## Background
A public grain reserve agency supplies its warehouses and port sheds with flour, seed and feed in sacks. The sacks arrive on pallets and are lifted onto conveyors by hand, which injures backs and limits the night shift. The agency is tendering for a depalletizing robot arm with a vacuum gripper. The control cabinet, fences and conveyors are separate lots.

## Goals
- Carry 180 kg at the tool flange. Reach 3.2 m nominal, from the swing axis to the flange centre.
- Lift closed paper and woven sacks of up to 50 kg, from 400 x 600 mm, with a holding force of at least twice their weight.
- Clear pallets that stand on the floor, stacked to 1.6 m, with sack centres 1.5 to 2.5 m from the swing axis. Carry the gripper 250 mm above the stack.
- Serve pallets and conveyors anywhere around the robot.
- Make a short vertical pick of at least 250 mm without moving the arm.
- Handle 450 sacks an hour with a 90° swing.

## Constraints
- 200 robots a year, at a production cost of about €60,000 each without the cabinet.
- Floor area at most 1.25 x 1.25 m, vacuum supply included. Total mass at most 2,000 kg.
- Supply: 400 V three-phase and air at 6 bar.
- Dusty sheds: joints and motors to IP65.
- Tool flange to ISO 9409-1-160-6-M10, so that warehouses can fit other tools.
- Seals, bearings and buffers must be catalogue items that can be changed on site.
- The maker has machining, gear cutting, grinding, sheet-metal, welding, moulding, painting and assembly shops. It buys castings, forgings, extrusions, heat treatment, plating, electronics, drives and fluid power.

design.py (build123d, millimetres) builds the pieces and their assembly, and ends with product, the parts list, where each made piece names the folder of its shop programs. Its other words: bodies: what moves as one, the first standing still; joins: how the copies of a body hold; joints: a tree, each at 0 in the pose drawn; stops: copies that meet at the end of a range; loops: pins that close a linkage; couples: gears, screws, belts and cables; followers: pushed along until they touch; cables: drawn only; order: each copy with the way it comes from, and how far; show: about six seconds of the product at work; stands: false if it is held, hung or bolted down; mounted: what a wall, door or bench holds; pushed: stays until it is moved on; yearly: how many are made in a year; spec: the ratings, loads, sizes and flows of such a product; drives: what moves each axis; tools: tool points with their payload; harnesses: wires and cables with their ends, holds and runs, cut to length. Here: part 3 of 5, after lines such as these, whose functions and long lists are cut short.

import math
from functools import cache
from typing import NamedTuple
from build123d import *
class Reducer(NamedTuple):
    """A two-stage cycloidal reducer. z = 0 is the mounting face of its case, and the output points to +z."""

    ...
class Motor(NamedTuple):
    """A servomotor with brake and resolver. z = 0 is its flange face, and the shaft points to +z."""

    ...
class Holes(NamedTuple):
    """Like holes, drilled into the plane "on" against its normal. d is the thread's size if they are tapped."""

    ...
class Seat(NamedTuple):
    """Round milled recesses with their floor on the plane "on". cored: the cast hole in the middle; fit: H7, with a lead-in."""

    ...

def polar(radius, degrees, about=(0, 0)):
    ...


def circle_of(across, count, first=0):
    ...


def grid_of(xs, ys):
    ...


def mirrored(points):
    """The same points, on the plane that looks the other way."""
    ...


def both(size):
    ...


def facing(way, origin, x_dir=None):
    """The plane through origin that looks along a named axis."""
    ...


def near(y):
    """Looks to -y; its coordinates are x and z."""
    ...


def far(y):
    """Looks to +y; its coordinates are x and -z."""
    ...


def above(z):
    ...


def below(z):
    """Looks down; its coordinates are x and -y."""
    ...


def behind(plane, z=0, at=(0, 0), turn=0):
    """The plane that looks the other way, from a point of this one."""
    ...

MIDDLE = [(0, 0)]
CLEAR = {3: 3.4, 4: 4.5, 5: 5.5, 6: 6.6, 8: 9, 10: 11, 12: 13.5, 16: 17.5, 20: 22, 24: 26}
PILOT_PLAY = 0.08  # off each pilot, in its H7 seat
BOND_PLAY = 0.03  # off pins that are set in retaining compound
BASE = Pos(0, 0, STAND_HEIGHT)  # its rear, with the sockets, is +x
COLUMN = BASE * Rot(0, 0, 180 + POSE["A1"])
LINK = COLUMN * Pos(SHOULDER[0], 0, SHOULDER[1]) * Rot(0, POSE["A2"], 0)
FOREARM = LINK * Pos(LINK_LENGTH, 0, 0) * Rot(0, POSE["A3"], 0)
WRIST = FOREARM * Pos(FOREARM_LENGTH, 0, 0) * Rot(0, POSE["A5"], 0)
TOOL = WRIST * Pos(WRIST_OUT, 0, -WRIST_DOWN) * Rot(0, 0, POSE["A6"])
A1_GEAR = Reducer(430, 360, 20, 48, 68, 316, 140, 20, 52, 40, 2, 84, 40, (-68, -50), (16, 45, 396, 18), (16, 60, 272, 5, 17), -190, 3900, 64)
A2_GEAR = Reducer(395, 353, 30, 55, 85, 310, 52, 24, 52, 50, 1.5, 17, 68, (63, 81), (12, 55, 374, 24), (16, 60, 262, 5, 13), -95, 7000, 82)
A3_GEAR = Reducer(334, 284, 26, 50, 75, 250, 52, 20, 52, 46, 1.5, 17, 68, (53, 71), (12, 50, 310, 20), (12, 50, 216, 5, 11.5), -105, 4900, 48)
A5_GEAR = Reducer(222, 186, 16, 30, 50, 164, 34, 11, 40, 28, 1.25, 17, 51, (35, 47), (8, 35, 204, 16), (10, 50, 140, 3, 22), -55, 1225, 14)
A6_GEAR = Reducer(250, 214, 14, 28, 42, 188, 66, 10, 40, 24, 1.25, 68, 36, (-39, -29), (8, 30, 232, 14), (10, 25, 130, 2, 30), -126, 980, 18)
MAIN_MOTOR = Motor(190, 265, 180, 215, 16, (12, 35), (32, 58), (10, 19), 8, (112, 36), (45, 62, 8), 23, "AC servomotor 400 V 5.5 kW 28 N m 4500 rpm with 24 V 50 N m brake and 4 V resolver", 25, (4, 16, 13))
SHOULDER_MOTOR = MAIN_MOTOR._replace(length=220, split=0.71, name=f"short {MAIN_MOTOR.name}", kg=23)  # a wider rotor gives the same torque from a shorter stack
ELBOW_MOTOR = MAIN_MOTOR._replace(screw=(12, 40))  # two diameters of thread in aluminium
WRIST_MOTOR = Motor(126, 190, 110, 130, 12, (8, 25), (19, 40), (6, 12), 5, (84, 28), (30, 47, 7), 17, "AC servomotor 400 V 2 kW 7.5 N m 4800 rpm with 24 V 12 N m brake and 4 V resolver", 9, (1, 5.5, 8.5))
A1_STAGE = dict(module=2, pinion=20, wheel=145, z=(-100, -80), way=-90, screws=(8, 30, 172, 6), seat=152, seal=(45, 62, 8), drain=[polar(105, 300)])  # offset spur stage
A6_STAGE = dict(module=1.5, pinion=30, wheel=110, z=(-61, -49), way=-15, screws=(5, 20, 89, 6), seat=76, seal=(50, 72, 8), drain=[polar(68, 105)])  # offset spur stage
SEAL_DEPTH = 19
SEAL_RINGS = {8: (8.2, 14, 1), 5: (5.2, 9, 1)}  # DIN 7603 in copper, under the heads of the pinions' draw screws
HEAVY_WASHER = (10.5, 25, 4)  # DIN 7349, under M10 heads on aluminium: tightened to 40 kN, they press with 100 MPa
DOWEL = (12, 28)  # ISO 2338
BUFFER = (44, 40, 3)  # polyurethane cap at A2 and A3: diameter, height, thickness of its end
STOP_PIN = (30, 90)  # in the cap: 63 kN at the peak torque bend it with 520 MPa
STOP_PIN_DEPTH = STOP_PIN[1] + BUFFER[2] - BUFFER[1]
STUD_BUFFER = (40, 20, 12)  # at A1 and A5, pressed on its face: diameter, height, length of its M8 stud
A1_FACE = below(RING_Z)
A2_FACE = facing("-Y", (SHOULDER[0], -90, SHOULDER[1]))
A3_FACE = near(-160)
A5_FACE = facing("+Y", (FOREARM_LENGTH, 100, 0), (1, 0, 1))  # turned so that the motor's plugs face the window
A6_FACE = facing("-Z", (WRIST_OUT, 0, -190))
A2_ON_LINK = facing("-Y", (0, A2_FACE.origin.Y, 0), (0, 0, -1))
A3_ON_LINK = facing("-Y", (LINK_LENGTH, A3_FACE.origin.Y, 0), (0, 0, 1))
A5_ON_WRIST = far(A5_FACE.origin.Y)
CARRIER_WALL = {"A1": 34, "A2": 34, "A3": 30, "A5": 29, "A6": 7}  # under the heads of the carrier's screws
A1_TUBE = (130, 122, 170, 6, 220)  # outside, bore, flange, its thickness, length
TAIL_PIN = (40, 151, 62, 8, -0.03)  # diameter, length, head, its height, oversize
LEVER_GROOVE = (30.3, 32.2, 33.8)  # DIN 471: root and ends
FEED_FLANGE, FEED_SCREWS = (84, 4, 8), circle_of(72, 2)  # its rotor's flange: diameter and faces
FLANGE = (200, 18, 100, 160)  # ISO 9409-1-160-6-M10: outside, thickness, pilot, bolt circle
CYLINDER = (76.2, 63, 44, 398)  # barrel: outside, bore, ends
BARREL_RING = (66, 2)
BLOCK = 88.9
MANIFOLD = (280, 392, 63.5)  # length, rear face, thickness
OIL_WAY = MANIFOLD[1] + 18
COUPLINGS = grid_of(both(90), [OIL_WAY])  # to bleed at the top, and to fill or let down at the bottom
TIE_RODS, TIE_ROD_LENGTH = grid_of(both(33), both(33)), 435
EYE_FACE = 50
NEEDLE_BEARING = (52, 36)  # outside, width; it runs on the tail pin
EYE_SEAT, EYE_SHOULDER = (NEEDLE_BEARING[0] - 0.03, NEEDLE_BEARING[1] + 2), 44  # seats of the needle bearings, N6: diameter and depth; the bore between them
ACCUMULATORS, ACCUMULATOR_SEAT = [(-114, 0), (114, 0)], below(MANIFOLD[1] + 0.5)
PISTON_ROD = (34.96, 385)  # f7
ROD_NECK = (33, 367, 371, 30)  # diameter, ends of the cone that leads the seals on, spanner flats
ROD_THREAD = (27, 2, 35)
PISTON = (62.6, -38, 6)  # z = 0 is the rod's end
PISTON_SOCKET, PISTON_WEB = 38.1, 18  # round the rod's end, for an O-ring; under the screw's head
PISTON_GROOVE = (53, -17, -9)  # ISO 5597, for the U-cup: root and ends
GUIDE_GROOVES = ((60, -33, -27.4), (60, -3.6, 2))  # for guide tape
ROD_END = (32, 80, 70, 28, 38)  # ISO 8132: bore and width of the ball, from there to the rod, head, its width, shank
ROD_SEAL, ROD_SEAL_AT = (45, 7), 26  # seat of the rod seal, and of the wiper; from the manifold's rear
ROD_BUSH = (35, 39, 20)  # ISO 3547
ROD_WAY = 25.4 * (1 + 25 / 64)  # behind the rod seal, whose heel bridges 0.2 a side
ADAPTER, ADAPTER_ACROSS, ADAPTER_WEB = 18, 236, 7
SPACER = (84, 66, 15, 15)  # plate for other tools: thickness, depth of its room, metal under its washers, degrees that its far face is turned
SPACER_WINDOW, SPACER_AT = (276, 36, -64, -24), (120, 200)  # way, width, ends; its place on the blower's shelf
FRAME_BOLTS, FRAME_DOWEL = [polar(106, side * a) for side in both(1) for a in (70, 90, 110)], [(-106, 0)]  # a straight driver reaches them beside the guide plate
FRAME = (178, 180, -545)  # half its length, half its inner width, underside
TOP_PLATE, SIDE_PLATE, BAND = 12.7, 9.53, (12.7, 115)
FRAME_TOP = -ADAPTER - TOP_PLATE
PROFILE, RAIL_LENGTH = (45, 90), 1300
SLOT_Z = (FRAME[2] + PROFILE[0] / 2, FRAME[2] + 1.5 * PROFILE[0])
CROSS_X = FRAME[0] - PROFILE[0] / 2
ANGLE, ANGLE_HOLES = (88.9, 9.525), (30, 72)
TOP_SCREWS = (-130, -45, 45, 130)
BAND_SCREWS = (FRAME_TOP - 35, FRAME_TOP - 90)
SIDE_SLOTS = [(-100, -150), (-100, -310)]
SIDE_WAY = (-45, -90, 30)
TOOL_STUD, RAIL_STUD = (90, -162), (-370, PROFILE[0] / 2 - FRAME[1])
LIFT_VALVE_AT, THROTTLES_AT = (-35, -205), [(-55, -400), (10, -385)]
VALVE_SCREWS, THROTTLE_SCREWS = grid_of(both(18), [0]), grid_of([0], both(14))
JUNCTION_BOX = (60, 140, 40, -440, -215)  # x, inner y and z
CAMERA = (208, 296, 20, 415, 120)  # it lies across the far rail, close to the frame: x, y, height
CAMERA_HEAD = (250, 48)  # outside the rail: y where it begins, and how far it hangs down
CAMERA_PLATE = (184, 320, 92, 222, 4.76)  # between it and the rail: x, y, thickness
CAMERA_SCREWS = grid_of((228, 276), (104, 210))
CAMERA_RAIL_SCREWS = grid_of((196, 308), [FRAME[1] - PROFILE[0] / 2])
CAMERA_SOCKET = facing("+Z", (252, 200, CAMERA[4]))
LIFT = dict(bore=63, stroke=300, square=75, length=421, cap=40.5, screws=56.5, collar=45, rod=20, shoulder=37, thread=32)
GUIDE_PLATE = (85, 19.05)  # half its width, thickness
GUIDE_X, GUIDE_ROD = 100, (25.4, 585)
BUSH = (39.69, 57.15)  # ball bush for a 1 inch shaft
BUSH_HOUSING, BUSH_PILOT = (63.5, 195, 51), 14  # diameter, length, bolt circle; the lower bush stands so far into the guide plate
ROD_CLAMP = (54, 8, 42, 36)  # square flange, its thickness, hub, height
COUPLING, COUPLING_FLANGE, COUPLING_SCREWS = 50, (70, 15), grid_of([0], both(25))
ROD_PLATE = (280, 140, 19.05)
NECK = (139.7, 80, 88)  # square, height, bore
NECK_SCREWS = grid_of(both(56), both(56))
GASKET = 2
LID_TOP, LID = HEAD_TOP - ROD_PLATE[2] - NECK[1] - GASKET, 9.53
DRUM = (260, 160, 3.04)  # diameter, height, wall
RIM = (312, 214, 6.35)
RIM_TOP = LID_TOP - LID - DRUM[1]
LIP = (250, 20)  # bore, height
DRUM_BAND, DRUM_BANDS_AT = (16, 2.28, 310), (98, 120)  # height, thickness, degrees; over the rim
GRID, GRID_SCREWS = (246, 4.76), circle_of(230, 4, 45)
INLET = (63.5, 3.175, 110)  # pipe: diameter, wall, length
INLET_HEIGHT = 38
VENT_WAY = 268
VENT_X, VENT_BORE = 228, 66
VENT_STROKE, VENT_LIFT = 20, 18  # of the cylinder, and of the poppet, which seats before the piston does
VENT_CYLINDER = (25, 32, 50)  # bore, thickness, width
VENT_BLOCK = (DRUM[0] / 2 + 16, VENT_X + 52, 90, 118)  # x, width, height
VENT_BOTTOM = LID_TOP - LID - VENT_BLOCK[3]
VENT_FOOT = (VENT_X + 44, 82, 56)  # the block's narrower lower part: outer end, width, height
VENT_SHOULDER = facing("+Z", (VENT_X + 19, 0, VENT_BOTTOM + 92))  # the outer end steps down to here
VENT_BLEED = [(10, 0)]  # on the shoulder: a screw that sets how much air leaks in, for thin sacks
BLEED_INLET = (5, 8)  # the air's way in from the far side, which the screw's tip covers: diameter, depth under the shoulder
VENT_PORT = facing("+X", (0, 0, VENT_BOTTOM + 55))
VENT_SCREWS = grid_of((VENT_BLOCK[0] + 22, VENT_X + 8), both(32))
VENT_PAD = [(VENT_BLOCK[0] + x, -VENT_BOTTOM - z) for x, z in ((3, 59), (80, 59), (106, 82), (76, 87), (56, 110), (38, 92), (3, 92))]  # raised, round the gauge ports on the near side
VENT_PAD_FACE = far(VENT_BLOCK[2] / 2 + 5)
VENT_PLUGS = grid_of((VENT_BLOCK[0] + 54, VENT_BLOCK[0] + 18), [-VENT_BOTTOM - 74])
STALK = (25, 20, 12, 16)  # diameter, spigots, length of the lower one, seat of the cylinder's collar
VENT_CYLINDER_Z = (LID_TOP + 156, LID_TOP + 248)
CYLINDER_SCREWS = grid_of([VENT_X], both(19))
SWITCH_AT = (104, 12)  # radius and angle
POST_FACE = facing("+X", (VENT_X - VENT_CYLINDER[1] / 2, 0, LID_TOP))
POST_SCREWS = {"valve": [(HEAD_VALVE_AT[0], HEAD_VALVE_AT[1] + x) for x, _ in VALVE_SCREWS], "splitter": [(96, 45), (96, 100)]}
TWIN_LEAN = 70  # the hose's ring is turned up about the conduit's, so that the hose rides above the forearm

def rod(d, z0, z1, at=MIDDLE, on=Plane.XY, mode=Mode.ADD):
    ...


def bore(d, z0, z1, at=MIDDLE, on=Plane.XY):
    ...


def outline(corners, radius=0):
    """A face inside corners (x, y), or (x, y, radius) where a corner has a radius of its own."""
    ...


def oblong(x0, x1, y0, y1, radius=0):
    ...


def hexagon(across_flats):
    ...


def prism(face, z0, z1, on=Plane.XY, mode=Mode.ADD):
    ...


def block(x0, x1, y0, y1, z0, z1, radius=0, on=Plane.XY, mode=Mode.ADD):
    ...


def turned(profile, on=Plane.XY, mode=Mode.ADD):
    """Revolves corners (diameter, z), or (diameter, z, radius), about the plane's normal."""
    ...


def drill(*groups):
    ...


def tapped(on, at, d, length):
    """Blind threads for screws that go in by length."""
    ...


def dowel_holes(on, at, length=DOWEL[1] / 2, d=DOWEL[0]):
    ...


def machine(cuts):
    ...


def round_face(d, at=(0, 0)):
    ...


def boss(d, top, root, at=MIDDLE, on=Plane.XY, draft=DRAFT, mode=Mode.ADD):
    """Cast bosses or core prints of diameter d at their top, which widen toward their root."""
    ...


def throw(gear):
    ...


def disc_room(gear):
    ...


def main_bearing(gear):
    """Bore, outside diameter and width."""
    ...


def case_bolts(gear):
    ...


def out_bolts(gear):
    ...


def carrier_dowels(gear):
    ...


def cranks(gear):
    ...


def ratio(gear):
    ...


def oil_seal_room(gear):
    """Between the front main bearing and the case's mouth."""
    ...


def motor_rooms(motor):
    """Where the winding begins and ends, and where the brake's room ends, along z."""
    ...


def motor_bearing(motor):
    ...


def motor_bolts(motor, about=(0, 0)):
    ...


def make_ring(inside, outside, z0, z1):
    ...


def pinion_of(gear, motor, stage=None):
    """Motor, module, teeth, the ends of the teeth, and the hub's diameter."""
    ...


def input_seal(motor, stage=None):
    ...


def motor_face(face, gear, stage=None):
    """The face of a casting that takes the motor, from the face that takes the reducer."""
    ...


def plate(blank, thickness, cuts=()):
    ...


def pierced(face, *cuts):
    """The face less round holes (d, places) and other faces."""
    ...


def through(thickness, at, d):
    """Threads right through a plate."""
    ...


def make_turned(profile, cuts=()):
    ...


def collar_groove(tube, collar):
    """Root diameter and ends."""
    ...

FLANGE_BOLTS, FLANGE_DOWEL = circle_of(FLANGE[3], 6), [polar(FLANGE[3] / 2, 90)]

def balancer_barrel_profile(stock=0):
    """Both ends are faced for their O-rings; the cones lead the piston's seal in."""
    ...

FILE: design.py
def balancer_barrel_holes():
    """The room behind the piston breathes through its underside."""
    return [Holes(facing("+X", (CYLINDER[0] / 2, 0, EYE_FACE + 6)), MIDDLE, 3, 9)]


def make_balancer_barrel():
    return make_turned(balancer_barrel_profile(), balancer_barrel_holes())


def make_rod_bush():
    inside, outside, length = ROD_BUSH
    return make_ring(inside, outside + 0.06, 0, length)


def balancer_eye_outline():
    return outline([(-56, EYE_FACE, 3), (-56, -56, 55), (56, -56, 55), (56, EYE_FACE, 3)])


def barrel_seat(on):
    """The barrel stands on an O-ring at the bottom of this seat."""
    return [Seat(on.offset(-6), CYLINDER[0] + 0.3, 6, fit=True), Seat(on.offset(-7.5), BARREL_RING[0] + 2.1 * BARREL_RING[1], 1.5)]


def balancer_eye_cuts():
    return [*barrel_seat(above(EYE_FACE)), tapped(above(EYE_FACE), TIE_RODS, 10, 16), Seat(near(BLOCK / 2), EYE_SHOULDER, BLOCK),
            *(Seat(on.offset(BLOCK / 2 - EYE_SEAT[1]), *EYE_SEAT, fit=True) for on in (near(0), far(0)))]


def make_balancer_eye():
    with BuildPart() as eye:
        prism(balancer_eye_outline(), *both(BLOCK / 2), near(0))
        machine(balancer_eye_cuts())
    return eye.part


MANIFOLD_ENDS = [facing(way, (x, 0, OIL_WAY)) for way, x in zip(("-X", "+X"), both(MANIFOLD[0] / 2))]
SEAL_FLOOR, WIPER_FLOOR = MANIFOLD[1] + ROD_SEAL_AT + ROD_SEAL[1], sum(MANIFOLD[1:]) - ROD_SEAL[1]
COUPLING_SEAT = near(0.5 - BLOCK / 2)


def balancer_manifold_cuts():
    (length, rear, thick), (_, outside, bush) = MANIFOLD, ROD_BUSH
    return [*barrel_seat(below(rear)), Seat(below(rear + ROD_SEAL_AT), 54, ROD_SEAL_AT - 7.5), Seat(below(SEAL_FLOOR), *ROD_SEAL, fit=True), Seat(below(SEAL_FLOOR + 5), ROD_WAY, 5),
            Seat(above(WIPER_FLOOR), *ROD_SEAL, fit=True), Seat(above(WIPER_FLOOR - bush), outside, bush, fit=True), Holes(below(rear), TIE_RODS, CLEAR[10], thick + 1),
            Seat(ACCUMULATOR_SEAT, 30, 0.5, ACCUMULATORS), Holes(ACCUMULATOR_SEAT, ACCUMULATORS, 18, 26, 21, pitch=1.5),
            Seat(COUPLING_SEAT, 22, 0.5, COUPLINGS), Holes(COUPLING_SEAT, COUPLINGS, 12, 41, 14, pitch=1.5),
            *(Holes(on, MIDDLE, 16, 20, 15, pitch=1.5) for on in MANIFOLD_ENDS), *(Holes(on, MIDDLE, 14.5, length / 2 - 24) for on in MANIFOLD_ENDS)]


def make_balancer_manifold():
    length, rear, thick = MANIFOLD
    with BuildPart() as manifold:
        block(*both(length / 2), *both(BLOCK / 2), rear, rear + thick)
        machine(balancer_manifold_cuts())
    return manifold.part


def balancer_rod_holes():
    return [tapped(below(0), MIDDLE, 20, 32)]


def balancer_rod_profile(stock=0):
    (d, shoulder), (neck, *cone, _), (thread, pitch, length) = PISTON_ROD, ROD_NECK, ROD_THREAD
    return [(0, 0), (d - 1, 0), (d + stock, 0.5 + stock / 2), (d + stock, cone[0] - 2 * stock), (neck, cone[1]), (neck, shoulder), (thread, shoulder),
            (thread, shoulder + length - pitch), (thread - 2 * pitch, shoulder + length), (0, shoulder + length)]


ROD_RELIEF = (ROD_THREAD[0] - 3, PISTON_ROD[1], PISTON_ROD[1] + 5)  # DIN 76


def make_balancer_rod():
    neck, _, start, flats = ROD_NECK
    with BuildPart() as piston_rod:
        turned(balancer_rod_profile())
        groove(*ROD_RELIEF)
        for side in (near(-flats / 2), facing("+Y", (0, flats / 2, 0), (-1, 0, 0))):
            block(*both(neck), start + 1, PISTON_ROD[1], 0, 5, on=side, mode=Mode.SUBTRACT)
        drill(*balancer_rod_holes())
    return piston_rod.part


def balancer_piston_profile():
    (d, z0, z1), socket, hole = PISTON, PISTON_SOCKET, CLEAR[20]
    return [(hole, -PISTON_WEB), (32, -PISTON_WEB), (32, z0), (d - 2, z0), (d, z0 + 2), (d, z1 - 2), (d - 2, z1), (socket + 1.5, z1), (socket, z1 - 2), (socket, 0), (hole + 0.1, 0), (hole, -0.5)]


def groove(root, z0, z1):
    turned([(root, z0), (root + 20, z0), (root + 20, z1), (root, z1)], mode=Mode.SUBTRACT)


def make_balancer_piston():
    with BuildPart() as piston:
        turned(balancer_piston_profile())
        for sizes in (PISTON_GROOVE, *GUIDE_GROOVES):
            groove(*sizes)
    return piston.part


def make_piston_seal():
    """A U-cup on z = 0, open toward +z; its lips are drawn as they are moulded."""
    root, wall = PISTON_GROOVE[0], CYLINDER[1]
    return make_turned([(root, 0), (wall - 0.4, 0), (wall - 0.4, 3.5), (wall + 0.8, 6.5), (wall - 3, 7), (root + 5, 4), (root + 3, 7), (root - 0.6, 6.5), (root, 3.5)])


def make_guide_ring():
    root, z0, z1 = GUIDE_GROOVES[0]
    with BuildPart() as ring:
        add(make_ring(root, CYLINDER[1] - 0.06, 0.05, z1 - z0 - 0.05))
        block(0, root, -1, 1, 0, z1 - z0, mode=Mode.SUBTRACT)
    return ring.part


def make_circlip():
    root = LEVER_GROOVE[0]
    with BuildPart() as clip:
        rod(root + 6, 0, 1.5, [(-0.6, 0)])
        block(root / 2 - 2, root / 2 + 5, -7, 7, 0, 1.5, 2)
        bore(root, 0, 1.5)
        block(0, root, -1.5, 1.5, 0, 1.5, mode=Mode.SUBTRACT)
        bore(2.5, 0, 1.5, grid_of([root / 2 + 2], both(4.2)))
    return clip.part


def make_rod_end():
    ball, length, head, width, shank = ROD_END
    with BuildPart() as end:
        rod(head, *both(width / 2), on=near(0))
        rod(ball + 6, *both(ball / 2), on=near(0))
        rod(shank, -length, -40)
        block(*both(shank / 2 - 6), *both(width / 2 - 1), -41, -25)
        block(-shank, 0, -12, 12, -length, 30 - length, 3)  # clamp, with its two screws
        rod(13, -12, 20, grid_of([8 - shank], (8 - length, 22 - length)), near(0))
        bore(ball + 0.01, -ball, ball, on=near(0))
        bore(ROD_THREAD[0], -length, ROD_THREAD[2] + 2 - length)
    return end.part


def make_test_coupling():
    with BuildPart() as coupling:
        turned([(0, -10), (12, -10), (12, 14), (19, 14), (19, 36, 2), (0, 36)])
        prism(hexagon(17), 0, 8)
    return coupling.part


def make_accumulator():
    with BuildPart() as accumulator:
        turned([(8, -12), (18, -12), (18, 0), (34, 0), (34, 22), (122, 26, 42), (122, 170, 44), (30, 176), (30, 190), (0, 190), (0, 168), (108, 164, 38), (108, 33, 36), (8, 29)])
        prism(pierced(hexagon(41), (30, MIDDLE)), 0, 16)
    return accumulator.part


def make_gauge():
    with BuildPart() as gauge:
        rod(16, -12, 14)
        prism(hexagon(24), 0, 8)
        rod(42, -12, 12, [(0, 32)], near(0))
    return gauge.part


# Tool frame


def tool_adapter_profile():
    """One pilot stands in the robot's flange, the other in the top plate."""
    pilot, inside, across, z = FLANGE[2] - PILOT_PLAY, FEED_FLANGE[0] + 2, ADAPTER_ACROSS, -ADAPTER
    return [(inside + 4, z - 6), (pilot - 2, z - 6), (pilot, z - 5), (pilot, z), (across - 2, z), (across, z + 1), (across, -1), (across - 2, 0), (pilot, 0), (pilot, 5), (pilot - 2, 6), (inside, 6), (inside, z - 4)]


def tool_adapter_cuts():
    under, seat = below(-ADAPTER), below(-ADAPTER_WEB)
    return [Seat(seat, 17, ADAPTER - ADAPTER_WEB, FLANGE_BOLTS), Holes(seat, FLANGE_BOLTS, CLEAR[10], ADAPTER_WEB + 1), Holes(under, mirrored(FLANGE_DOWEL), 10.1, ADAPTER + 2, reamed=True),
            Holes(under, FRAME_BOLTS, 10, ADAPTER + 6, ADAPTER + 3), dowel_holes(under, FRAME_DOWEL, ADAPTER), Holes(under, A6_STAGE["drain"], 18, ADAPTER + 1)]


def make_tool_adapter():
    return make_turned(tool_adapter_profile(), tool_adapter_cuts())


def spacer_plate_profile():
    """Covers the feed-through, and offers a plain pilot to other tools; z = 0 is the robot's flange."""
    (thick, room, *_), across, pilot, inside = SPACER, FLANGE[0], FLANGE[2], FEED_FLANGE[0] + 2
    spigot = pilot - PILOT_PLAY
    return [(0, 8 - thick), (pilot, 8 - thick), (pilot, 1 - thick), (pilot + 2, -thick), (across - 2, -thick), (across, 1 - thick), (across, -1), (across - 2, 0),
            (spigot, 0), (spigot, 5), (spigot - 2, 6), (inside, 6), (inside, -room), (0, -room)]


def spacer_plate_cuts():
    thick, _, web, turn = SPACER
    under, seat = below(-thick), below(-web)
    return [Seat(seat, 21, thick - web, FLANGE_BOLTS), Holes(seat, FLANGE_BOLTS, CLEAR[10], web + 1), Holes(above(0), FLANGE_DOWEL, 10.1, 18, reamed=True),
            tapped(under, mirrored(circle_of(FLANGE[3], 6, turn)), 10, 18), Holes(under, mirrored([polar(FLANGE[3] / 2, 90 + turn)]), 10, 20, reamed=True)]


def make_spacer_plate():
    angle, width, *ends = SPACER_WINDOW
    x, y = polar(1, angle)
    with BuildPart() as spacer:
        add(make_turned(spacer_plate_profile(), spacer_plate_cuts()))
        block(*both(width / 2), *ends, 0, FLANGE[0], 8, Plane((0, 0, 0), (-y, x, 0), (x, y, 0)), Mode.SUBTRACT)  # the way out for leads and air tube
    return spacer.part


def top_plate_screws():
    return grid_of(TOP_SCREWS, both(FRAME[1] + SIDE_PLATE / 2)) + grid_of(both(FRAME[0] - BAND[0] / 2), TOP_SCREWS)


def top_plate():
    top, cut_out = above(TOP_PLATE), FLANGE[2] - 4
    blank = pierced(oblong(*both(FRAME[0]), *both(FRAME[1] + SIDE_PLATE), 2), (cut_out, MIDDLE), (18, mirrored(A6_STAGE["drain"])))
    return blank, TOP_PLATE, [Seat(above(-0.5), FLANGE[2], TOP_PLATE + 0.5, cored=cut_out, fit=True), Holes(top, FRAME_DOWEL, DOWEL[0] + 0.1, TOP_PLATE + 2, reamed=True),
                              Holes(top, FRAME_BOLTS, CLEAR[10], TOP_PLATE + 1), Holes(top, top_plate_screws(), CLEAR[5], TOP_PLATE + 1)]


def make_top_plate():
    return plate(*top_plate())


SIDE_RAIL_SCREWS = grid_of(both(CROSS_X), SLOT_Z)
SIDE_CLEAT_SCREWS = grid_of(both(CROSS_X), [FRAME[2] + PROFILE[1] + z for z in ANGLE_HOLES])
SIDE_BAND_SCREWS = grid_of(both(FRAME[0] - BAND[0] / 2), BAND_SCREWS)
BOX_SCREWS = [(sum(JUNCTION_BOX[:2]) / 2, z) for z in (JUNCTION_BOX[3] + 30, JUNCTION_BOX[4] - 30)]


def side_plate(cuts, *holes):
    blank = pierced(oblong(*both(FRAME[0]), FRAME[2], FRAME_TOP), *cuts)
    return blank, SIDE_PLATE, [Holes(above(SIDE_PLATE), SIDE_RAIL_SCREWS + SIDE_CLEAT_SCREWS, CLEAR[8], SIDE_PLATE + 1), Holes(above(SIDE_PLATE), SIDE_BAND_SCREWS, CLEAR[6], SIDE_PLATE + 1),
                               tapped(facing("+Y", (0, FRAME_TOP, SIDE_PLATE / 2)), grid_of(TOP_SCREWS, [0]), 5, 13), *holes]


def valve_side_screws():
    return [(LIFT_VALVE_AT[0] + x, LIFT_VALVE_AT[1] + y) for x, y in VALVE_SCREWS] + [(x, z + dz) for x, z in THROTTLES_AT for _, dz in THROTTLE_SCREWS]

def valve_side_plate():
    slots = [oblong(x - 7, x + 7, z - 30, z + 30, 6) for x, z in SIDE_SLOTS]
    return side_plate([*slots, (SIDE_WAY[2], [SIDE_WAY[:2]])], through(SIDE_PLATE, valve_side_screws(), 4), through(SIDE_PLATE, [TOOL_STUD], 8))


def make_valve_side_plate():
    return plate(*valve_side_plate())


def camera_side_plate():
    return side_plate([], Holes(above(SIDE_PLATE), BOX_SCREWS, CLEAR[6], SIDE_PLATE + 1))


def make_camera_side_plate():
    return plate(*camera_side_plate())


def band_plate():
    thick, height = BAND
    ends = [tapped(facing(way, (x, 0, thick / 2)), grid_of(BAND_SCREWS, [0]), 6, 11) for way, x in zip(("-X", "+X"), both(FRAME[1]))]
    return oblong(*both(FRAME[1]), FRAME_TOP - height, FRAME_TOP), thick, [*ends, tapped(facing("+Y", (0, FRAME_TOP, thick / 2)), grid_of(TOP_SCREWS, [0]), 5, 13)]


def make_band_plate():
    return plate(*band_plate())


def profile_section():
    """Outline and hollows of the 45 x 90 profile with its six 10 mm slots."""
    w, h = PROFILE[0] / 2, PROFILE[1] / 2
    half = [(-5, 0), (-5, 5), (-10, 5), (-10, 9), (-5.5, 13.5)]
    slot, corners = half + [(-a, depth) for a, depth in half[::-1]], []
    for turn, out, along, slots in ((0, w, h, both(w)), (90, h, w, [0]), (180, w, h, both(w)), (270, h, w, [0])):
        c, s = (round(v) for v in polar(1, turn))
        side = [(out, 2 - along), *((out - depth, at + a) for at in slots for a, depth in slot), (out, along - 2)]
        corners += [(c * x - s * y, s * x + c * y) for x, y in side]
    cores = [[polar(5, 30 * k, (0, y)) for k in range(12)] for y in both(w)]
    return corners, [*cores, [(-19, -9), (19, -9), (19, 9), (-19, 9)]]


def make_profile(length):
    corners, hollows = profile_section()
    with BuildPart() as profile:
        prism(pierced(outline(corners), *map(outline, hollows)), *both(length / 2))
    return profile.part


CROSS_LENGTH = 2 * (FRAME[1] - PROFILE[0])


def make_long_rail():
    return make_profile(RAIL_LENGTH)


def make_cross_member():
    return make_profile(CROSS_LENGTH)


def make_slot_nut():
    """z = 0 is the profile's face; the slot runs along x."""
    half = [(4.8, -2), (4.8, -5), (9.5, -5), (9.5, -8.5), (6, -12)]
    with BuildPart() as nut:
        prism(outline(half + [(-y, z) for y, z in half[::-1]]), -10, 10, facing("+X", (0, 0, 0)))
        bore(8, -12, 0)
    return nut.part


def make_angle(length, holes):
    leg, wall = ANGLE
    with BuildPart() as angle:
        prism(outline([(0, 0), (leg, 0), (leg, wall), (wall, wall), (wall, leg), (0, leg)]), *both(length / 2))
        drill(*holes)
    return angle.part


BRACKET_SCREWS, CLEAT_SCREWS = grid_of(ANGLE_HOLES, both(PROFILE[0] / 2)), grid_of((PROFILE[0] / 2, ANGLE_HOLES[1]), [0])


def corner_bracket():
    return PROFILE[1] - 4, [Holes(facing(way, (0, 0, 0)), BRACKET_SCREWS, CLEAR[8], ANGLE[1] + 1) for way in ("-X", "-Y")]


def make_corner_bracket():
    return make_angle(*corner_bracket())


def cleat():
    return 28, [Holes(near(0), CLEAT_SCREWS, CLEAR[8], ANGLE[1] + 1), Holes(facing("-X", (0, 0, 0)), grid_of(ANGLE_HOLES, [0]), 8, ANGLE[1] + 5, ANGLE[1] + 2.5)]


def make_cleat():
    return make_angle(*cleat())


GUIDES = grid_of(both(GUIDE_X), [0])
GUIDE_PLATE_SCREWS = grid_of(both(CROSS_X), both(60))
BUSH_SCREWS = [polar(BUSH_HOUSING[2] / 2, 45 + 90 * k, at) for at in GUIDES for k in range(4)]
BUSH_SEAT = BUSH[0] + 0.03
CLAMP_SCREWS = grid_of(both(20), both(20))
LIFT_SCREWS = grid_of(both(LIFT["screws"] / 2), both(LIFT["screws"] / 2))


def guide_plate():
    """The seats of the two bushes and of the cylinder are bored in one set-up."""
    half, thick = GUIDE_PLATE
    blank = pierced(oblong(*both(FRAME[0]), *both(half), 5), (LIFT["collar"] - 4, MIDDLE), (28, GUIDES))
    return blank, thick, [Seat(above(-0.5), LIFT["collar"] + 0.1, thick + 0.5, cored=LIFT["collar"] - 4, fit=True), Seat(above(thick - BUSH_PILOT), BUSH_SEAT, BUSH_PILOT, GUIDES, 28, True),
                          Holes(above(thick), GUIDE_PLATE_SCREWS + LIFT_SCREWS, CLEAR[8], thick + 1), Holes(above(thick), BUSH_SCREWS, CLEAR[5], thick + 1)]


def make_guide_plate():
    return plate(*guide_plate())


def bush_housing_profile():
    (across, length, _), seat = BUSH_HOUSING, BUSH_SEAT
    low, high = BUSH[1] - BUSH_PILOT + 0.5, length - BUSH[1]
    return [(seat + 2, 0), (across, 0), (across, length), (seat + 2, length), (seat, length - 1), (seat, high), (across / 2, high), (across / 2, low), (seat, low), (seat, 1)]


def bush_housing_holes():
    return [tapped(below(0), circle_of(BUSH_HOUSING[2], 4, 45), 5, 11)]


def make_bush_housing():
    return make_turned(bush_housing_profile(), bush_housing_holes())


def make_ball_bush():
    return make_ring(GUIDE_ROD[0] + 0.04, BUSH[0], 0, BUSH[1])


def make_rod_clamp():
    square, thick, hub, height = ROD_CLAMP
    with BuildPart() as clamp:
        block(*both(square / 2), *both(square / 2), 0, thick, 4)
        rod(hub, thick, height)
        rod(8.5, 0, 14, [(hub / 2 - 4, height - 9)], near(0))  # clamping screw
        block(0, hub, -0.75, 0.75, thick + 4, height, mode=Mode.SUBTRACT)
        bore(GUIDE_ROD[0], 0, height)
        bore(7, 0, thick, CLAMP_SCREWS)
    return clamp.part


LIFT_PORTS = (LIFT["cap"] / 2, LIFT["length"] - LIFT["cap"] / 2)


def make_lift_cylinder():
    """Stands on its front face, z = 0; the ports look to -y."""
    half, cap, length = LIFT["square"] / 2, LIFT["cap"], LIFT["length"]
    with BuildPart() as body:
        for z in (0, length - cap):
            block(*both(half), *both(half), z, z + cap, 7.5)
        with BuildSketch(above(cap)):
            RectangleRounded(2 * half - 3, 2 * half - 3, 9)
            with PolarLocations(half - 1.5, 4):
                Rectangle(6, 5.2, mode=Mode.SUBTRACT)  # T-slots for the switches
            with PolarLocations(half - 3.75, 4):
                Rectangle(1.5, 6.6, mode=Mode.SUBTRACT)
        extrude(amount=length - 2 * cap)
        rod(LIFT["collar"], -27, length + 4)
        rod(18, half, half + 14, grid_of([0], LIFT_PORTS), near(0))  # push-in fittings
        bore(LIFT["bore"], cap, length - cap)
        bore(LIFT["rod"] + 0.2, -27, cap)
        bore(8, 0, 16, LIFT_SCREWS)
    return body.part


def make_cylinder_switch():
    floor = LIFT["square"] / 2 - 4.5
    with BuildPart() as switch:
        block(floor, floor + 6.5, *both(2.6), *both(13))
        block(floor, floor + 1.5, *both(3.3), *both(13))  # a screw of its own jams this foot in the slot
    return switch.part


def make_lift_piston():
    shoulder, piston = -LIFT["shoulder"] - LIFT["stroke"], LIFT["length"] - LIFT["cap"] - LIFT["stroke"]
    with BuildPart() as piston_rod:
        rod(LIFT["bore"] - 0.2, LIFT["cap"] + 0.1, piston - 0.1)
        rod(LIFT["rod"], shoulder, piston - 1)
        rod(16, shoulder - LIFT["thread"], shoulder)
    return piston_rod.part


def guide_rod_holes():
    return [tapped(below(0), MIDDLE, 10, 21)]


def guide_rod_profile():
    d, length = GUIDE_ROD
    return [(0, 0), (d - 0.9, 0), (d, 1), (d, length - 2), (d - 0.9, length), (0, length)]


def make_guide_rod():
    return make_turned(guide_rod_profile(), guide_rod_holes())


def make_rod_coupling():
    """Its nut floats 1 mm each way in the flange, so that the piston rod does not fight the guides."""
    across, thick = COUPLING_FLANGE
    with BuildPart() as coupling:
        rod(across, 0, thick)
        prism(hexagon(24), thick, COUPLING)
        bore(16, thick, COUPLING)
        bore(CLEAR[8], 0, thick, COUPLING_SCREWS)
    return coupling.part


def camera_plate():
    return pierced(oblong(*CAMERA_PLATE[:4], 8), (CLEAR[8], CAMERA_RAIL_SCREWS), (CLEAR[6], CAMERA_SCREWS)), CAMERA_PLATE[4]


def make_camera_plate():
    return plate(*camera_plate())


def make_camera():
    (x0, x1, y0, y1, height), (head, drop) = CAMERA, CAMERA_HEAD
    with BuildPart() as camera:
        block(x0, x1, 0, height, -head, -y0, 6, near(0))
        block(x0, x1, -drop, height, -y1, -head, 6, near(0))
        for z, ys in ((0, [y0 + 38]), (-drop, (head + 42, y1 - 42))):
            bore(44, z, z + 3, grid_of([(x0 + x1) / 2], ys))  # windows of the projector and two lenses
        bore(6, 0, 14, CAMERA_SCREWS)
        rod(12, 0, 12, on=CAMERA_SOCKET)
    return camera.part


BOX_PORTS = {"supply": (80, 135), "valve": (120, 65), "head": (120, 100), "head down": (80, 65), "head up": (80, 100)}


def make_junction_box():
    x0, x1, y, z0, z1 = JUNCTION_BOX
    with BuildPart() as box:
        block(x0, x1, y, FRAME[1], z0, z1, 6)
        block(x0 + 3, x1 - 3, y + 3, FRAME[1] - 16, z0 + 3, z1 - 3, 4, mode=Mode.SUBTRACT)
        rod(12, z1, z1 + 12, BOX_PORTS.values())
        bore(6, 0, 13, BOX_SCREWS, near(FRAME[1]))
    return box.part


COIL_SOCKET = (70, 0, 12)
# Push-in fittings: x, side and tube. The lift's sub-base passes the supply on to the head.
VALVE_PORTS = {"Solenoid valve": {"supply": (-8, 1, 8), "onward": (8, 1, 8), "raise": (-8, -1, 8), "lower": (8, -1, 8)},
               "Vent solenoid valve": {"supply": (0, -1, 8), "shut": (-8, 1, 4), "open": (8, 1, 4)}}


def make_solenoid_valve(ports):
    """Lies on z = 0 along x, with its coil at +x."""
    with BuildPart() as valve:
        block(-30, 30, -16, 16, 0, 22, 2)
        block(30, 62, -13, 13, 0, 24, 4)
        for x, side, d in ports.values():
            rod(d + 5, 0, -26 * side, [(x, 11)], near(0))
        rod(8, -8, 0, on=facing("+X", COIL_SOCKET))
        bore(CLEAR[4], 0, 22, VALVE_SCREWS)
    return valve.part


def make_throttle():
    """Air passes freely from -y, the valve's side, to +y, the cylinder's, and is throttled on its way back."""
    with BuildPart() as throttle:
        block(-10, 10, -22, 22, 0, 22, 4)
        rod(15, -32, 32, [(0, 11)], near(0))
        rod(11, 22, 38)
        bore(CLEAR[4], 0, 22, THROTTLE_SCREWS)
    return throttle.part


# Suction head


ROD_CLAMP_SCREWS = [(x + a, b) for x, _ in GUIDES for a, b in CLAMP_SCREWS]


def rod_plate():
    length, width, thick = ROD_PLATE
    return oblong(*both(length / 2), *both(width / 2), 6), thick, [Holes(above(thick), GUIDES, CLEAR[10], thick + 1), Holes(above(thick), NECK_SCREWS, CLEAR[8], thick + 1),
                                                                   through(thick, COUPLING_SCREWS, 8), through(thick, ROD_CLAMP_SCREWS, 6)]


def make_rod_plate():
    return plate(*rod_plate())


def neck_cuts():
    square, height, inside = NECK
    port = facing("-X", (-square / 2, 0, INLET_HEIGHT))
    return [Seat(below(height - 20), inside, height - 20), Holes(above(height), NECK_SCREWS, CLEAR[8], height + 1),
            Seat(port.offset(-15), INLET[0] + 0.2, 15, fit=True), Seat(port.offset(-40), 56, 25)]


def make_neck():
    with BuildPart() as neck:
        block(*both(NECK[0] / 2), *both(NECK[0] / 2), 0, NECK[1])
        machine(neck_cuts())
    return neck.part


def make_inlet_pipe():
    return make_ring(INLET[0] - 2 * INLET[1], INLET[0], 0, INLET[2])


def neck_gasket():
    """A flat ring for DN 80 flanges, inside the screws."""
    return pierced(round_face(132), (89, MIDDLE)), GASKET


def make_neck_gasket():
    return plate(*neck_gasket())


def drum_lid():
    """In the vent valve's frame."""
    end, post = VENT_SHOULDER.origin.X, POST_FACE.origin.X + 8
    with BuildSketch() as blank:
        Circle(DRUM[0] / 2)
        add(outline([(60, -VENT_BLOCK[2] / 2), (end, -VENT_BLOCK[2] / 2, 5), (end, VENT_BLOCK[2] / 2, 5), (post, 50, 5), (post, 92, 5), (60, 92)]))
    neck = circle_of(2 * math.hypot(*NECK_SCREWS[0]), 4, 45 - VENT_WAY)
    slot = oblong(VENT_X - 15, VENT_BLOCK[1] + 20, -15, 15, 14)  # for the stalk
    return pierced(blank.sketch.face(), (NECK[2], MIDDLE), slot), LID, [through(LID, neck, 8), through(LID, [polar(*SWITCH_AT)], 10), Holes(above(LID), VENT_SCREWS, 7, LID + 1)]


def make_drum_lid():
    return plate(*drum_lid())


NIPPLE = (70, 62, DRUM[0] / 2 - 10, VENT_BLOCK[0] - 4)  # outside, bore, ends
NIPPLE_GASKET = (80, 6)  # closed-cell foam, which takes up what the welding pulls


def make_drum():
    across, height, wall = DRUM
    with BuildPart() as drum:
        rod(across, RIM_TOP, RIM_TOP + height)
        bore(across - 2 * wall, RIM_TOP, RIM_TOP + height)
        boss(NIPPLE[0] + 0.2, NIPPLE[2], across / 2 + 1, on=VENT_PORT, draft=5, mode=Mode.SUBTRACT)  # cut flat, so it opens outward
    return drum.part


def make_drum_band():
    height, thick, degrees = DRUM_BAND
    with BuildPart() as band:
        revolve(Rot(0, 0, 180 - degrees / 2) * (Plane.XZ * oblong(DRUM[0] / 2, DRUM[0] / 2 + thick, 0, height)), Axis.Z, degrees)
    return band.part


def vent_nipple_profile():
    (outside, inside, z0, z1), flange, collar = NIPPLE, NIPPLE_GASKET[0], DRUM[0] / 2
    return [(inside, z0), (outside - 0.1, z0), (outside - 0.1, collar), (flange, collar), (flange, z1), (inside, z1)]


def make_vent_nipple():
    return make_turned(vent_nipple_profile())


def nipple_gasket():
    return pierced(round_face(NIPPLE_GASKET[0]), (NIPPLE[1] + 2, MIDDLE)), NIPPLE_GASKET[1]


def make_nipple_gasket():
    return plate(*nipple_gasket())


def drum_rim():
    return pierced(round_face(RIM[0]), (RIM[1], MIDDLE)), RIM[2], [through(RIM[2], GRID_SCREWS, 5)]


def make_drum_rim():
    return plate(*drum_rim())


def sealing_lip():
    return pierced(round_face(RIM[0] - 2), (LIP[0], MIDDLE)), LIP[1]


def make_sealing_lip():
    return plate(*sealing_lip())


def suction_grid():
    holes = MIDDLE + [at for ring in (1, 2, 3) for at in circle_of(60 * ring, 6 * ring)]
    return pierced(round_face(GRID[0]), (23, holes), (CLEAR[5], GRID_SCREWS)), GRID[1]


def make_suction_grid():
    return plate(*suction_grid())


def valve_post():
    blank = outline([(44, 0), (86, 0), (114, 28, 4), (114, 200, 4), (60, 235, 4), (44, 235, 4)])
    return blank, LID, [through(LID, sum(POST_SCREWS.values(), []), 4)]


def make_valve_post():
    return plate(*valve_post())


def vent_body_cuts():
    """The seat of the stalk and the guide of the rod are bored in one set-up."""
    top, port, middle = above(VENT_BOTTOM + VENT_BLOCK[3]), behind(VENT_PORT, VENT_BLOCK[0]), [(VENT_X, 0)]
    seat, inlet = top.offset(-STALK[2] - 0.5), [(VENT_SHOULDER.origin.X + x, VENT_SHOULDER.origin.Z - BLEED_INLET[1]) for x, _ in VENT_BLEED]
    return [Seat(below(VENT_BOTTOM + 63), VENT_BORE, 63, middle), Seat(seat, STALK[1], STALK[2] + 0.5, middle, fit=True), Holes(seat, middle, 8.1, 46, reamed=True), tapped(top, VENT_SCREWS, 6, 12),
            Seat(port.offset(-63), NIPPLE[1], 63), Holes(VENT_PAD_FACE, VENT_PLUGS, 16, 36, 18, pitch=1.5), Holes(VENT_SHOULDER, VENT_BLEED, 8, 32, 18),
            Holes(near(-VENT_BLOCK[2] / 2), inlet, BLEED_INLET[0], VENT_BLOCK[2] / 2)]


def vent_body_outline(end, width):
    return outline([(VENT_BLOCK[0], -width / 2), (end, -width / 2, 20), (end, width / 2, 20), (VENT_BLOCK[0], width / 2)])


def vent_pad():
    return outline([(*at, 9 if k in (3, 5) else 3) for k, at in enumerate(VENT_PAD)])


def vent_stalk_profile():
    """Pressed into the valve's body and into the cylinder plate; it centres the cylinder over the rod's guide."""
    (across, spigot, length, collar), foot, top = STALK, LID_TOP - LID, VENT_CYLINDER_Z[0]
    d = spigot + 0.05
    return [(10, foot - length), (d - 1, foot - length), (d, foot - length + 1), (d, foot), (across, foot), (across, top - LID), (d, top - LID), (d, top - 1.3), (d - 1, top - 0.3),
            (collar + 0.6, top - 0.3), (collar, top - 0.6), (collar, top - 4), (10, top - 4)]


def make_vent_stalk():
    return make_turned(vent_stalk_profile())


def cylinder_plate():
    return oblong(VENT_X - 20, VENT_X + 36, -29, 29, 4), LID, [Holes(above(LID), [(VENT_X, 0)], STALK[1], LID + 2, reamed=True), Holes(above(LID), CYLINDER_SCREWS, CLEAR[5], LID + 1)]


def make_cylinder_plate():
    return plate(*cylinder_plate())


def make_vent_body():
    with BuildPart() as body:
        prism(vent_body_outline(*VENT_FOOT[:2]), 0, VENT_FOOT[2], above(VENT_BOTTOM))
        prism(vent_body_outline(*VENT_BLOCK[1:3]), VENT_FOOT[2], VENT_BLOCK[3], above(VENT_BOTTOM))
        block(0, VENT_X, *both(VENT_BLOCK[2]), 0, VENT_BLOCK[3], on=VENT_SHOULDER, mode=Mode.SUBTRACT)
        prism(vent_pad(), VENT_BLOCK[2] / 2, VENT_PAD_FACE.origin.Y, far(0))
        machine(vent_body_cuts())
    return body.part


POPPET, POPPET_SEAL = (VENT_BORE + 12, 10), 2
VENT_TIP = VENT_BOTTOM - POPPET_SEAL - POPPET[1] - 5


def vent_poppet_profile():
    across, thick = POPPET
    return [(0, -thick), (20, -thick), (across, -3), (across, 0), (0, 0)]


def vent_poppet_holes():
    return [Holes(above(0), MIDDLE, 8, POPPET[1] + 5, POPPET[1] + 2.5)]


def make_vent_poppet():
    return make_turned(vent_poppet_profile(), vent_poppet_holes())


def poppet_seal():
    """A flat ring for DN 32 flanges."""
    return pierced(round_face(76), (43, MIDDLE)), POPPET_SEAL


def make_poppet_seal():
    return plate(*poppet_seal())


def make_vent_cylinder():
    (z0, z1), (inside, thick, width) = VENT_CYLINDER_Z, VENT_CYLINDER
    with BuildPart() as body:
        block(VENT_X - thick / 2, VENT_X + thick / 2, *both(width / 2), z0, z1, 2)
        rod(10, width / 2, width / 2 + 12, [(VENT_X, z0 + 24), (VENT_X, z1 - 24)], near(0))
        bore(inside, z0 + 30, z0 + 45 + VENT_STROKE, [(VENT_X, 0)])
        rod(STALK[3] - 0.04, z0 - 3, z0, [(VENT_X, 0)])
        bore(8.2, z0 - 3, z0 + 30, [(VENT_X, 0)])
        bore(5, z0, z0 + 12, CYLINDER_SCREWS)
    return body.part


def make_vent_piston():
    top = VENT_CYLINDER_Z[0] + 45 + VENT_LIFT
    with BuildPart() as piston:
        rod(VENT_CYLINDER[0] - 0.2, top - 14.9, top - 0.1, [(VENT_X, 0)])
        rod(8, VENT_TIP, top - 1, [(VENT_X, 0)])
    return piston.part


SPLITTER_PORTS = {"in": facing("+Z", (96, 76, 32)), "valve": facing("+X", (122, 92, 11)), "switch": facing("+X", (122, 56, 11))}


def make_splitter():
    with BuildPart() as splitter:
        block(78, 114, 35, 110, 0, 22, 4)
        for name, port in SPLITTER_PORTS.items():
            rod(12 if name == "in" else 8, -10, 0, on=port)
        bore(CLEAR[4], 0, 22, POST_SCREWS["splitter"])
    return splitter.part


SWITCH_SOCKET = (0, 53, 30)


def make_vacuum_switch():
    with BuildPart() as switch:
        rod(10, -7, 0)
        prism(hexagon(14), 0, 12)
        block(-16, 16, -45, 45, 12, 48, 3)
        rod(8, -8, 0, on=facing("+Y", SWITCH_SOCKET))
        bore(3, -7, 10)
    return switch.part


# Standard parts

CAP_HEADS = {3: (5.5, 2.5), 4: (7, 3), 5: (8.5, 4), 6: (10, 5), 8: (13, 6), 10: (16, 8), 12: (18, 10), 16: (24, 14), 20: (30, 17)}
HEX_HEADS = {24: (36, 15)}


@cache
def make_cap_screw(d, length):
    head, key = CAP_HEADS[d]
    with BuildPart() as screw:
        turned([(0, -length), (d - 1, -length), (d, 0.5 - length), (d, 0), (head, 0), (head, 0.9 * d), (head - 0.2 * d, d), (0, d)])
        prism(hexagon(key), 0.45 * d, d, mode=Mode.SUBTRACT)
    return screw.part


def make_hex_bolt(d, length):
    flats, height = HEX_HEADS[d]
    with BuildPart() as bolt:
        prism(hexagon(flats), 0, height)
        turned([(0, -length), (d - 1.2, -length), (d, 0.6 - length), (d, 0), (0, 0)])
    return bolt.part


def make_nut(d, flats, height):
    return plate(pierced(hexagon(flats), (d, MIDDLE)), height)


def make_pin(d, length, chamfer=1):
    return make_turned([(0, 0), (d - 2 * chamfer, 0), (d, chamfer), (d, length - chamfer), (d - 2 * chamfer, length), (0, length)])


def make_tie_rod():
    with BuildPart() as tie:
        rod(10, -TIE_ROD_LENGTH, 0)
    return tie.part


def make_socket_head(profile, key, depth=7):
    """A turned part with a hexagon socket in its top."""
    top = max(z for _, z in profile)
    with BuildPart() as part:
        turned(profile)
        prism(hexagon(key), top - depth, top, mode=Mode.SUBTRACT)
    return part.part


def make_button_screw():
    return make_socket_head([(0, -12), (4, -12), (5, -11.5), (5, 0), (9.5, 0), (9.5, 0.4), (8.6, 1.1), (3.8, 2.75), (0, 2.75)], 3, 2)


def make_diamond_pin(d, length, chamfer):
    """Its upper half is relieved along x, toward the round pin, so that it only clocks what it stands in."""
    with BuildPart() as pin:
        add(make_pin(d - BOND_PLAY, length, chamfer))
        for side in both(1):
            prism(outline([(side * x * d, y * d) for x, y in ((0.4, 0), (0.05, 0.6), (0.6, 0.6), (0.6, -0.6), (0.05, -0.6))]), length / 2, length, mode=Mode.SUBTRACT)
    return pin.part


def make_screw_plug():
    return make_socket_head([(0, -12), (16, -12), (16, 0), (21, 0), (21, 3), (0, 3)], 8)


def make_hexagon_plug():
    with BuildPart() as plug:
        turned([(0, -12), (16, -12), (16, 0), (21, 0), (21, 3), (0, 3)])
        prism(hexagon(17), 3, 9)
    return plug.part


def make_taper_plug():
    return make_socket_head([(0, -10), (16, -10), (16, 0), (0, 0)], 8)


def make_buffer():
    (d, height, end), inside = BUFFER, 0.97 * STOP_PIN[0]
    return make_turned([(inside, 0), (d, 0), (d, height, 3), (0, height), (0, height - end), (inside, height - end)])


def make_stud_buffer():
    d, height, length = STUD_BUFFER
    return make_turned([(0, -length), (8, -length), (8, 0), (d, 0), (d, height, 3), (0, height)])


def make_zeroing_cartridge(reach):
    """Its sprung pin stands 4 mm back until the probe presses it."""
    return make_turned([(0, 4 - reach), (4, 6 - reach), (4, 10 - reach), (6.5, 10 - reach), (6.5, -12), (8, -12), (8, 0), (18, 0), (18, 6), (20, 6), (20, 18, 2), (0, 18)])


def make_hole_cap():
    return make_turned([(0, -12), (19, -12), (20, -11), (20, 0), (47, 0), (47, 5, 2), (0, 6)])


def make_edge_trim():
    """On the mouth of the A1 cable tube, which is z = 0."""
    outside, inside = A1_TUBE[0] - 0.1, A1_TUBE[1]
    return make_turned([(inside - 3, -8), (inside, -8), (inside, 0), (outside, 0), (outside, -8), (outside + 3, -8), (outside + 3, 3, 3), (inside - 3, 3, 3)])


def make_washer(inside, outside, thickness):
    return make_ring(inside, outside, 0, thickness)


def make_needle_bearing():
    outside, width = NEEDLE_BEARING
    return make_ring(TAIL_PIN[0] + 0.03, outside, -width, 0)


def ring_place(rings, k):
    (_, first), (_, z) = rings[0], rings[k]
    return Pos(0, 0, first) * Rot(-TWIN_LEAN * (len(rings) - 1), 0, 0) * Pos(0, 0, z - first)


def make_clamp(rings):
    """Rubber-lined pipe clamps on an M8 stud; the rings lie along x."""
    sides = [Plane(ring_place(rings, k) * facing("+X", (0, 0, 0)).location) for k in range(len(rings))]
    with BuildPart() as clamp:
        rod(8, -12, 0)
        prism(hexagon(13), 0, 7)
        rod(10, 0, rings[0][1])
        for (d, z), side in zip(rings, sides):
            rod(d + 8, -11, 11, on=side)
            block(*both(d / 2 + 14), -4, 4, -8, 8, 2, side)
            if z > rings[0][1]:
                block(-8, 8, rings[0][1] - z, 0, -8, 8, on=side)
        for (d, _), side in zip(rings, sides):
            bore(d, -11, 11, on=side)
    return clamp.part


# Assembly. Each step names its copies, the body that they move with and their places, and the way they come in.

PLACES, BODIES, JOINS = {}, {"stand": []}, []
FLOOR, FLIP = Location(), Rot(180, 0, 0)


def point(frame, x=0, y=0, z=0):
    return [round(v, 3) for v in (frame * Pos(x, y, z)).position]


def direction(frame, x=0, y=0, z=1):
    return [round(v, 6) for v in ((frame * Pos(x, y, z)).position - frame.position).normalized()]


def spots(frame, on=Plane.XY, at=MIDDLE, z=0):
    return [frame * on.location * Pos(x, y, z) for x, y in at]


def turn_each(places, angles):
    return [place * Rot(0, 0, angle) for place, angle in zip(places, angles)]


def copies(piece, body, places):
    known = PLACES.setdefault(piece, [])
    names = [f"{piece}-{len(known) + k + 1}" for k in range(len(places))]
    known += places
    BODIES.setdefault(body, []).extend(names)
    return names


def step(names, frame, start):
    if isinstance(start, list):
        return {"put": names, "path": [point(Location((0, 0, 0), frame.orientation), *move) for move in start]}
    return {"put": names, **({"from": direction(frame, *start), "travel": round(math.hypot(*start))} if start else {})}


def put(piece, body, places, start=None, **joins):
    """start: where the copies come from, or a list of moves, in their own coordinates; joins: kind = the copy that they are joined to."""
    names = copies(piece, body, places)
    JOINS.extend([name, other, kind] for kind, other in joins.items() for name in names)
    return [step(names, places[0], start)]


def unit(start, *parts):
    """The parts (piece, body, places) of a bought unit, which comes in whole."""
    return [step([name for part in parts for name in copies(*part)], parts[0][2][0], start)]


def group(name, frame, start, *steps):
    """Built aside, then brought in as one."""
    return [{"group": name, "steps": sum(steps, [])}, step([f"@{name}"], frame, start)]


def screws(d, length, body, places):
    return put(f"Cap screw M{d}x{length}", body, places, (0, 0, length + 2))


class Drive(NamedTuple):
    """An axis: the link that it moves, its reducer and motor, and the frames and bodies of the reducer's case and carrier."""

    on: str
    moves: str
    axis: list
    gear: Reducer
    motor: Motor
    case: Location
    case_body: str
    carrier: Location
    sockets: int  # degrees that the motor is turned on its flange
    torque: tuple  # rated and peak, N m
    stage: dict = None

    @property
    def carrier_body(self):
        return self.on if self.case_body == self.moves else self.moves

    @property
    def turn(self):
        x, y, _ = direction(self.case.inverse() * self.carrier, 1, 0, 0)
        return round(math.degrees(math.atan2(y, x)), 3)

    @property
    def flange(self):
        return self.case * behind(motor_face(Plane.XY, self.gear, self.stage)).location

    @property
    def frame(self):
        return self.flange * Rot(0, 0, self.sockets)


HINGE, UP = direction(COLUMN, 0, 1, 0), [0, 0, 1]
DRIVES = {
    "A1": Drive("stand", "column", UP, A1_GEAR, MAIN_MOTOR, COLUMN * A1_FACE.location, "column", BASE * A1_FACE.location, 180, (3600, 9000), A1_STAGE),
    "A2": Drive("column", "link", HINGE, A2_GEAR, SHOULDER_MOTOR, COLUMN * A2_FACE.location, "column", LINK * A2_ON_LINK.location, 90, (4900, 13500)),
    "A3": Drive("link", "forearm", HINGE, A3_GEAR, ELBOW_MOTOR, FOREARM * A3_FACE.location, "forearm", LINK * A3_ON_LINK.location, 0, (4900, 12000)),
    "A5": Drive("forearm", "wrist", HINGE, A5_GEAR, WRIST_MOTOR, FOREARM * A5_FACE.location, "forearm", WRIST * A5_ON_WRIST.location, 180, (750, 2200)),
    "A6": Drive("wrist", "tool", direction(TOOL), A6_GEAR, WRIST_MOTOR, WRIST * A6_FACE.location, "wrist", TOOL * below(FLANGE[1] + A6_GEAR.out).location, 180, (500, 1500), A6_STAGE),
}
MOTORS = {"A1": "Main motor {}-1", "A2": "Shoulder motor {}-1", "A3": "Main motor {}-2", "A5": "Wrist motor {}-1", "A6": "Wrist motor {}-2"}
PINIONS = {"A1": "A1 pinion-1", "A2": "Arm pinion-1", "A3": "Arm pinion-2", "A5": "A5 pinion-1", "A6": "A6 pinion-1"}


def piece_of(copy):
    return copy.rpartition("-")[0]


def meshed(teeth, turn, other_teeth, toward):
    """The turn of a gear that stands toward an angle from another one, so that their teeth mesh."""
    return toward + 180 + 180 / other_teeth + (toward - turn) * teeth / other_teeth


def shaft_seal(size, body, places, start, seat):
    return put("Shaft seal {}x{}".format(*size), body, places, start, press=seat)


def fit_reducer(axis):
    drive = DRIVES[axis]
    gear, stage, case, carrier, body = drive.gear, drive.stage, drive.case, drive.carrier, drive.case_body
    (low, high), crank, sun = disc_room(gear), -gear.pins * drive.turn, (ratio(gear) - 1) * drive.turn
    parts = [(f"{axis} reducer case", body, [case]), (f"{axis} reducer carrier", drive.carrier_body, [carrier]),
             (f"{axis} main bearing", body, [case * Pos(0, 0, z) for z in (low - main_bearing(gear)[2], high)]), (f"{axis} oil seal", body, spots(case, below(oil_seal_room(gear)[1])))]
    for k, place in enumerate(spots(carrier, at=cranks(gear))):
        parts += [(f"{axis} crankshaft", f"{axis} crank {k + 1}", [place * Rot(0, 0, crank)]),
                  (f"{axis} planet", f"{axis} crank {k + 1}", [place * Rot(0, 0, meshed(gear.sun, sun, gear.planet, 90 + 120 * k))])]
    for k, z in enumerate((gear.flange / 2, low)):
        parts.append((f"{axis} cycloid disc", f"{axis} disc {k + 1}", [carrier * Pos(*polar(throw(gear), crank + 180 * k), z) * Rot(0, 0, 180 * k)]))
    steps = put(f"{axis} O-ring", body, spots(case, z=-10), (0, 0, -120))
    if stage:
        wheel, (thread, length, *circle) = carrier * Rot(0, 0, sun), stage["screws"]
        parts += [(f"{axis} sun gear", f"{axis} sun", [wheel]), (f"{axis} sun bearing", drive.carrier_body, spots(carrier, z=-gear.rear))]
        steps += put(f"{axis} centre wheel", f"{axis} sun", [wheel], (0, 0, -30)) + screws(thread, length, f"{axis} sun", spots(wheel, below(stage["z"][0]), circle_of(*circle)))
    return group(f"{axis} reducer", case, (0, 0, 150), unit(None, *parts), steps) + screws(*gear.case_screws[:2], body, spots(case, at=case_bolts(gear), z=gear.flange))


def fit_motor(axis, seat):
    drive, name = DRIVES[axis], piece_of(MOTORS[axis]).format
    motor, stage, frame, body, spun = drive.motor, drive.stage, drive.frame, drive.case_body, f"{axis} rotor"
    (front, _, rear), seal, tip, turn = motor_rooms(motor), input_seal(motor, stage), pinion_of(drive.gear, motor, stage)[3][1], ratio(drive.gear) * drive.turn
    rotor = drive.flange * Rot(0, 0, meshed(stage["wheel"], turn - stage["way"], stage["pinion"], 0) if stage else turn)
    return shaft_seal(seal, body, spots(frame, z=SEAL_DEPTH - seal[2]), (0, 0, -40), seat) + group(
        f"{axis} motor", frame, (0, 0, -tip - 30),
        unit(None, *((name(part), body, [frame]) for part in ("frame", "stator", "brake", "resolver")), (name("rotor"), spun, [rotor]),
             (name("bearing"), body, [frame * Pos(0, 0, z) for z in (front, rear - motor_bearing(motor)[2])])),
        put(piece_of(PINIONS[axis]), spun, [rotor], (0, 0, 70)),
        put(f"Sealing ring M{motor.draw_screw}", spun, spots(rotor, z=tip), (0, 0, 10)),
        screws(motor.draw_screw, 10 * math.ceil((tip - motor.shaft[1] + 2 * motor.draw_screw - 2) / 10), spun, spots(rotor, z=tip + SEAL_RINGS[motor.draw_screw][2])),
    ) + screws(*motor.screw, body, spots(frame, below(-motor.flange), motor_bolts(motor)))


def fit_cable_tube(axis, frame, tube, collar):
    body, (_, z0, z1) = DRIVES[axis].carrier_body, collar_groove(tube, collar)
    return group(f"{axis} tube", frame, (0, 0, -tube[4] - 10), put(f"{axis} cable tube", body, [frame]), put(f"{axis} tube O-ring", body, spots(frame, z=(z0 + z1) / 2), (0, 0, tube[4])))

def screws_on_washers(length, body, places):
    return put("Heavy washer", body, places, (0, 0, 20)) + screws(10, length, body, [place * Pos(0, 0, HEAVY_WASHER[2]) for place in places])


def bolt_carrier(axis, washers=False):
    """The carrier's face is coated with flange sealant, round each screw too."""
    drive, (thread, length, *_) = DRIVES[axis], DRIVES[axis].gear.out_screws
    places = spots(drive.carrier, at=out_bolts(drive.gear), z=drive.gear.out + CARRIER_WALL[axis])
    return screws_on_washers(length, drive.carrier_body, places) if washers else screws(thread, length, drive.carrier_body, places)


def dowel_pair(body, frame, at, seat):
    """A round and a diamond pin, standing on the frame's z = 0, so that the distance of their holes need not be close. With one place, a pilot on the frame's axis stands for the round pin."""
    (a, b), (x, y) = (MIDDLE + at)[-2:]
    steps = put("Dowel", body, spots(frame, at=at[:1]), (0, 0, 30), press=seat) if len(at) > 1 else []
    return steps + put("Diamond dowel", body, [frame * Pos(x, y) * Rot(0, 0, math.degrees(math.atan2(y - b, x - a)))], (0, 0, 30), glue=seat)


def dowel_carrier(axis, seat, count=2):
    drive = DRIVES[axis]
    return dowel_pair(drive.carrier_body, drive.carrier * below(drive.gear.out + DOWEL[1] / 2).location, mirrored(carrier_dowels(drive.gear)[:count]), seat)


def fit_buffers(body, places, seat):
    steps = put("Stop pin", body, [place * Pos(0, 0, -STOP_PIN_DEPTH) for place in places], (0, 0, 60), glue=seat)
    for place, pin in zip(places, steps[0]["put"]):
        steps += put("Buffer", body, [place], (0, 0, 45), press=pin)
    return steps


def screw_in(piece, body, places):
    return put(piece, body, places, (0, 0, 25))
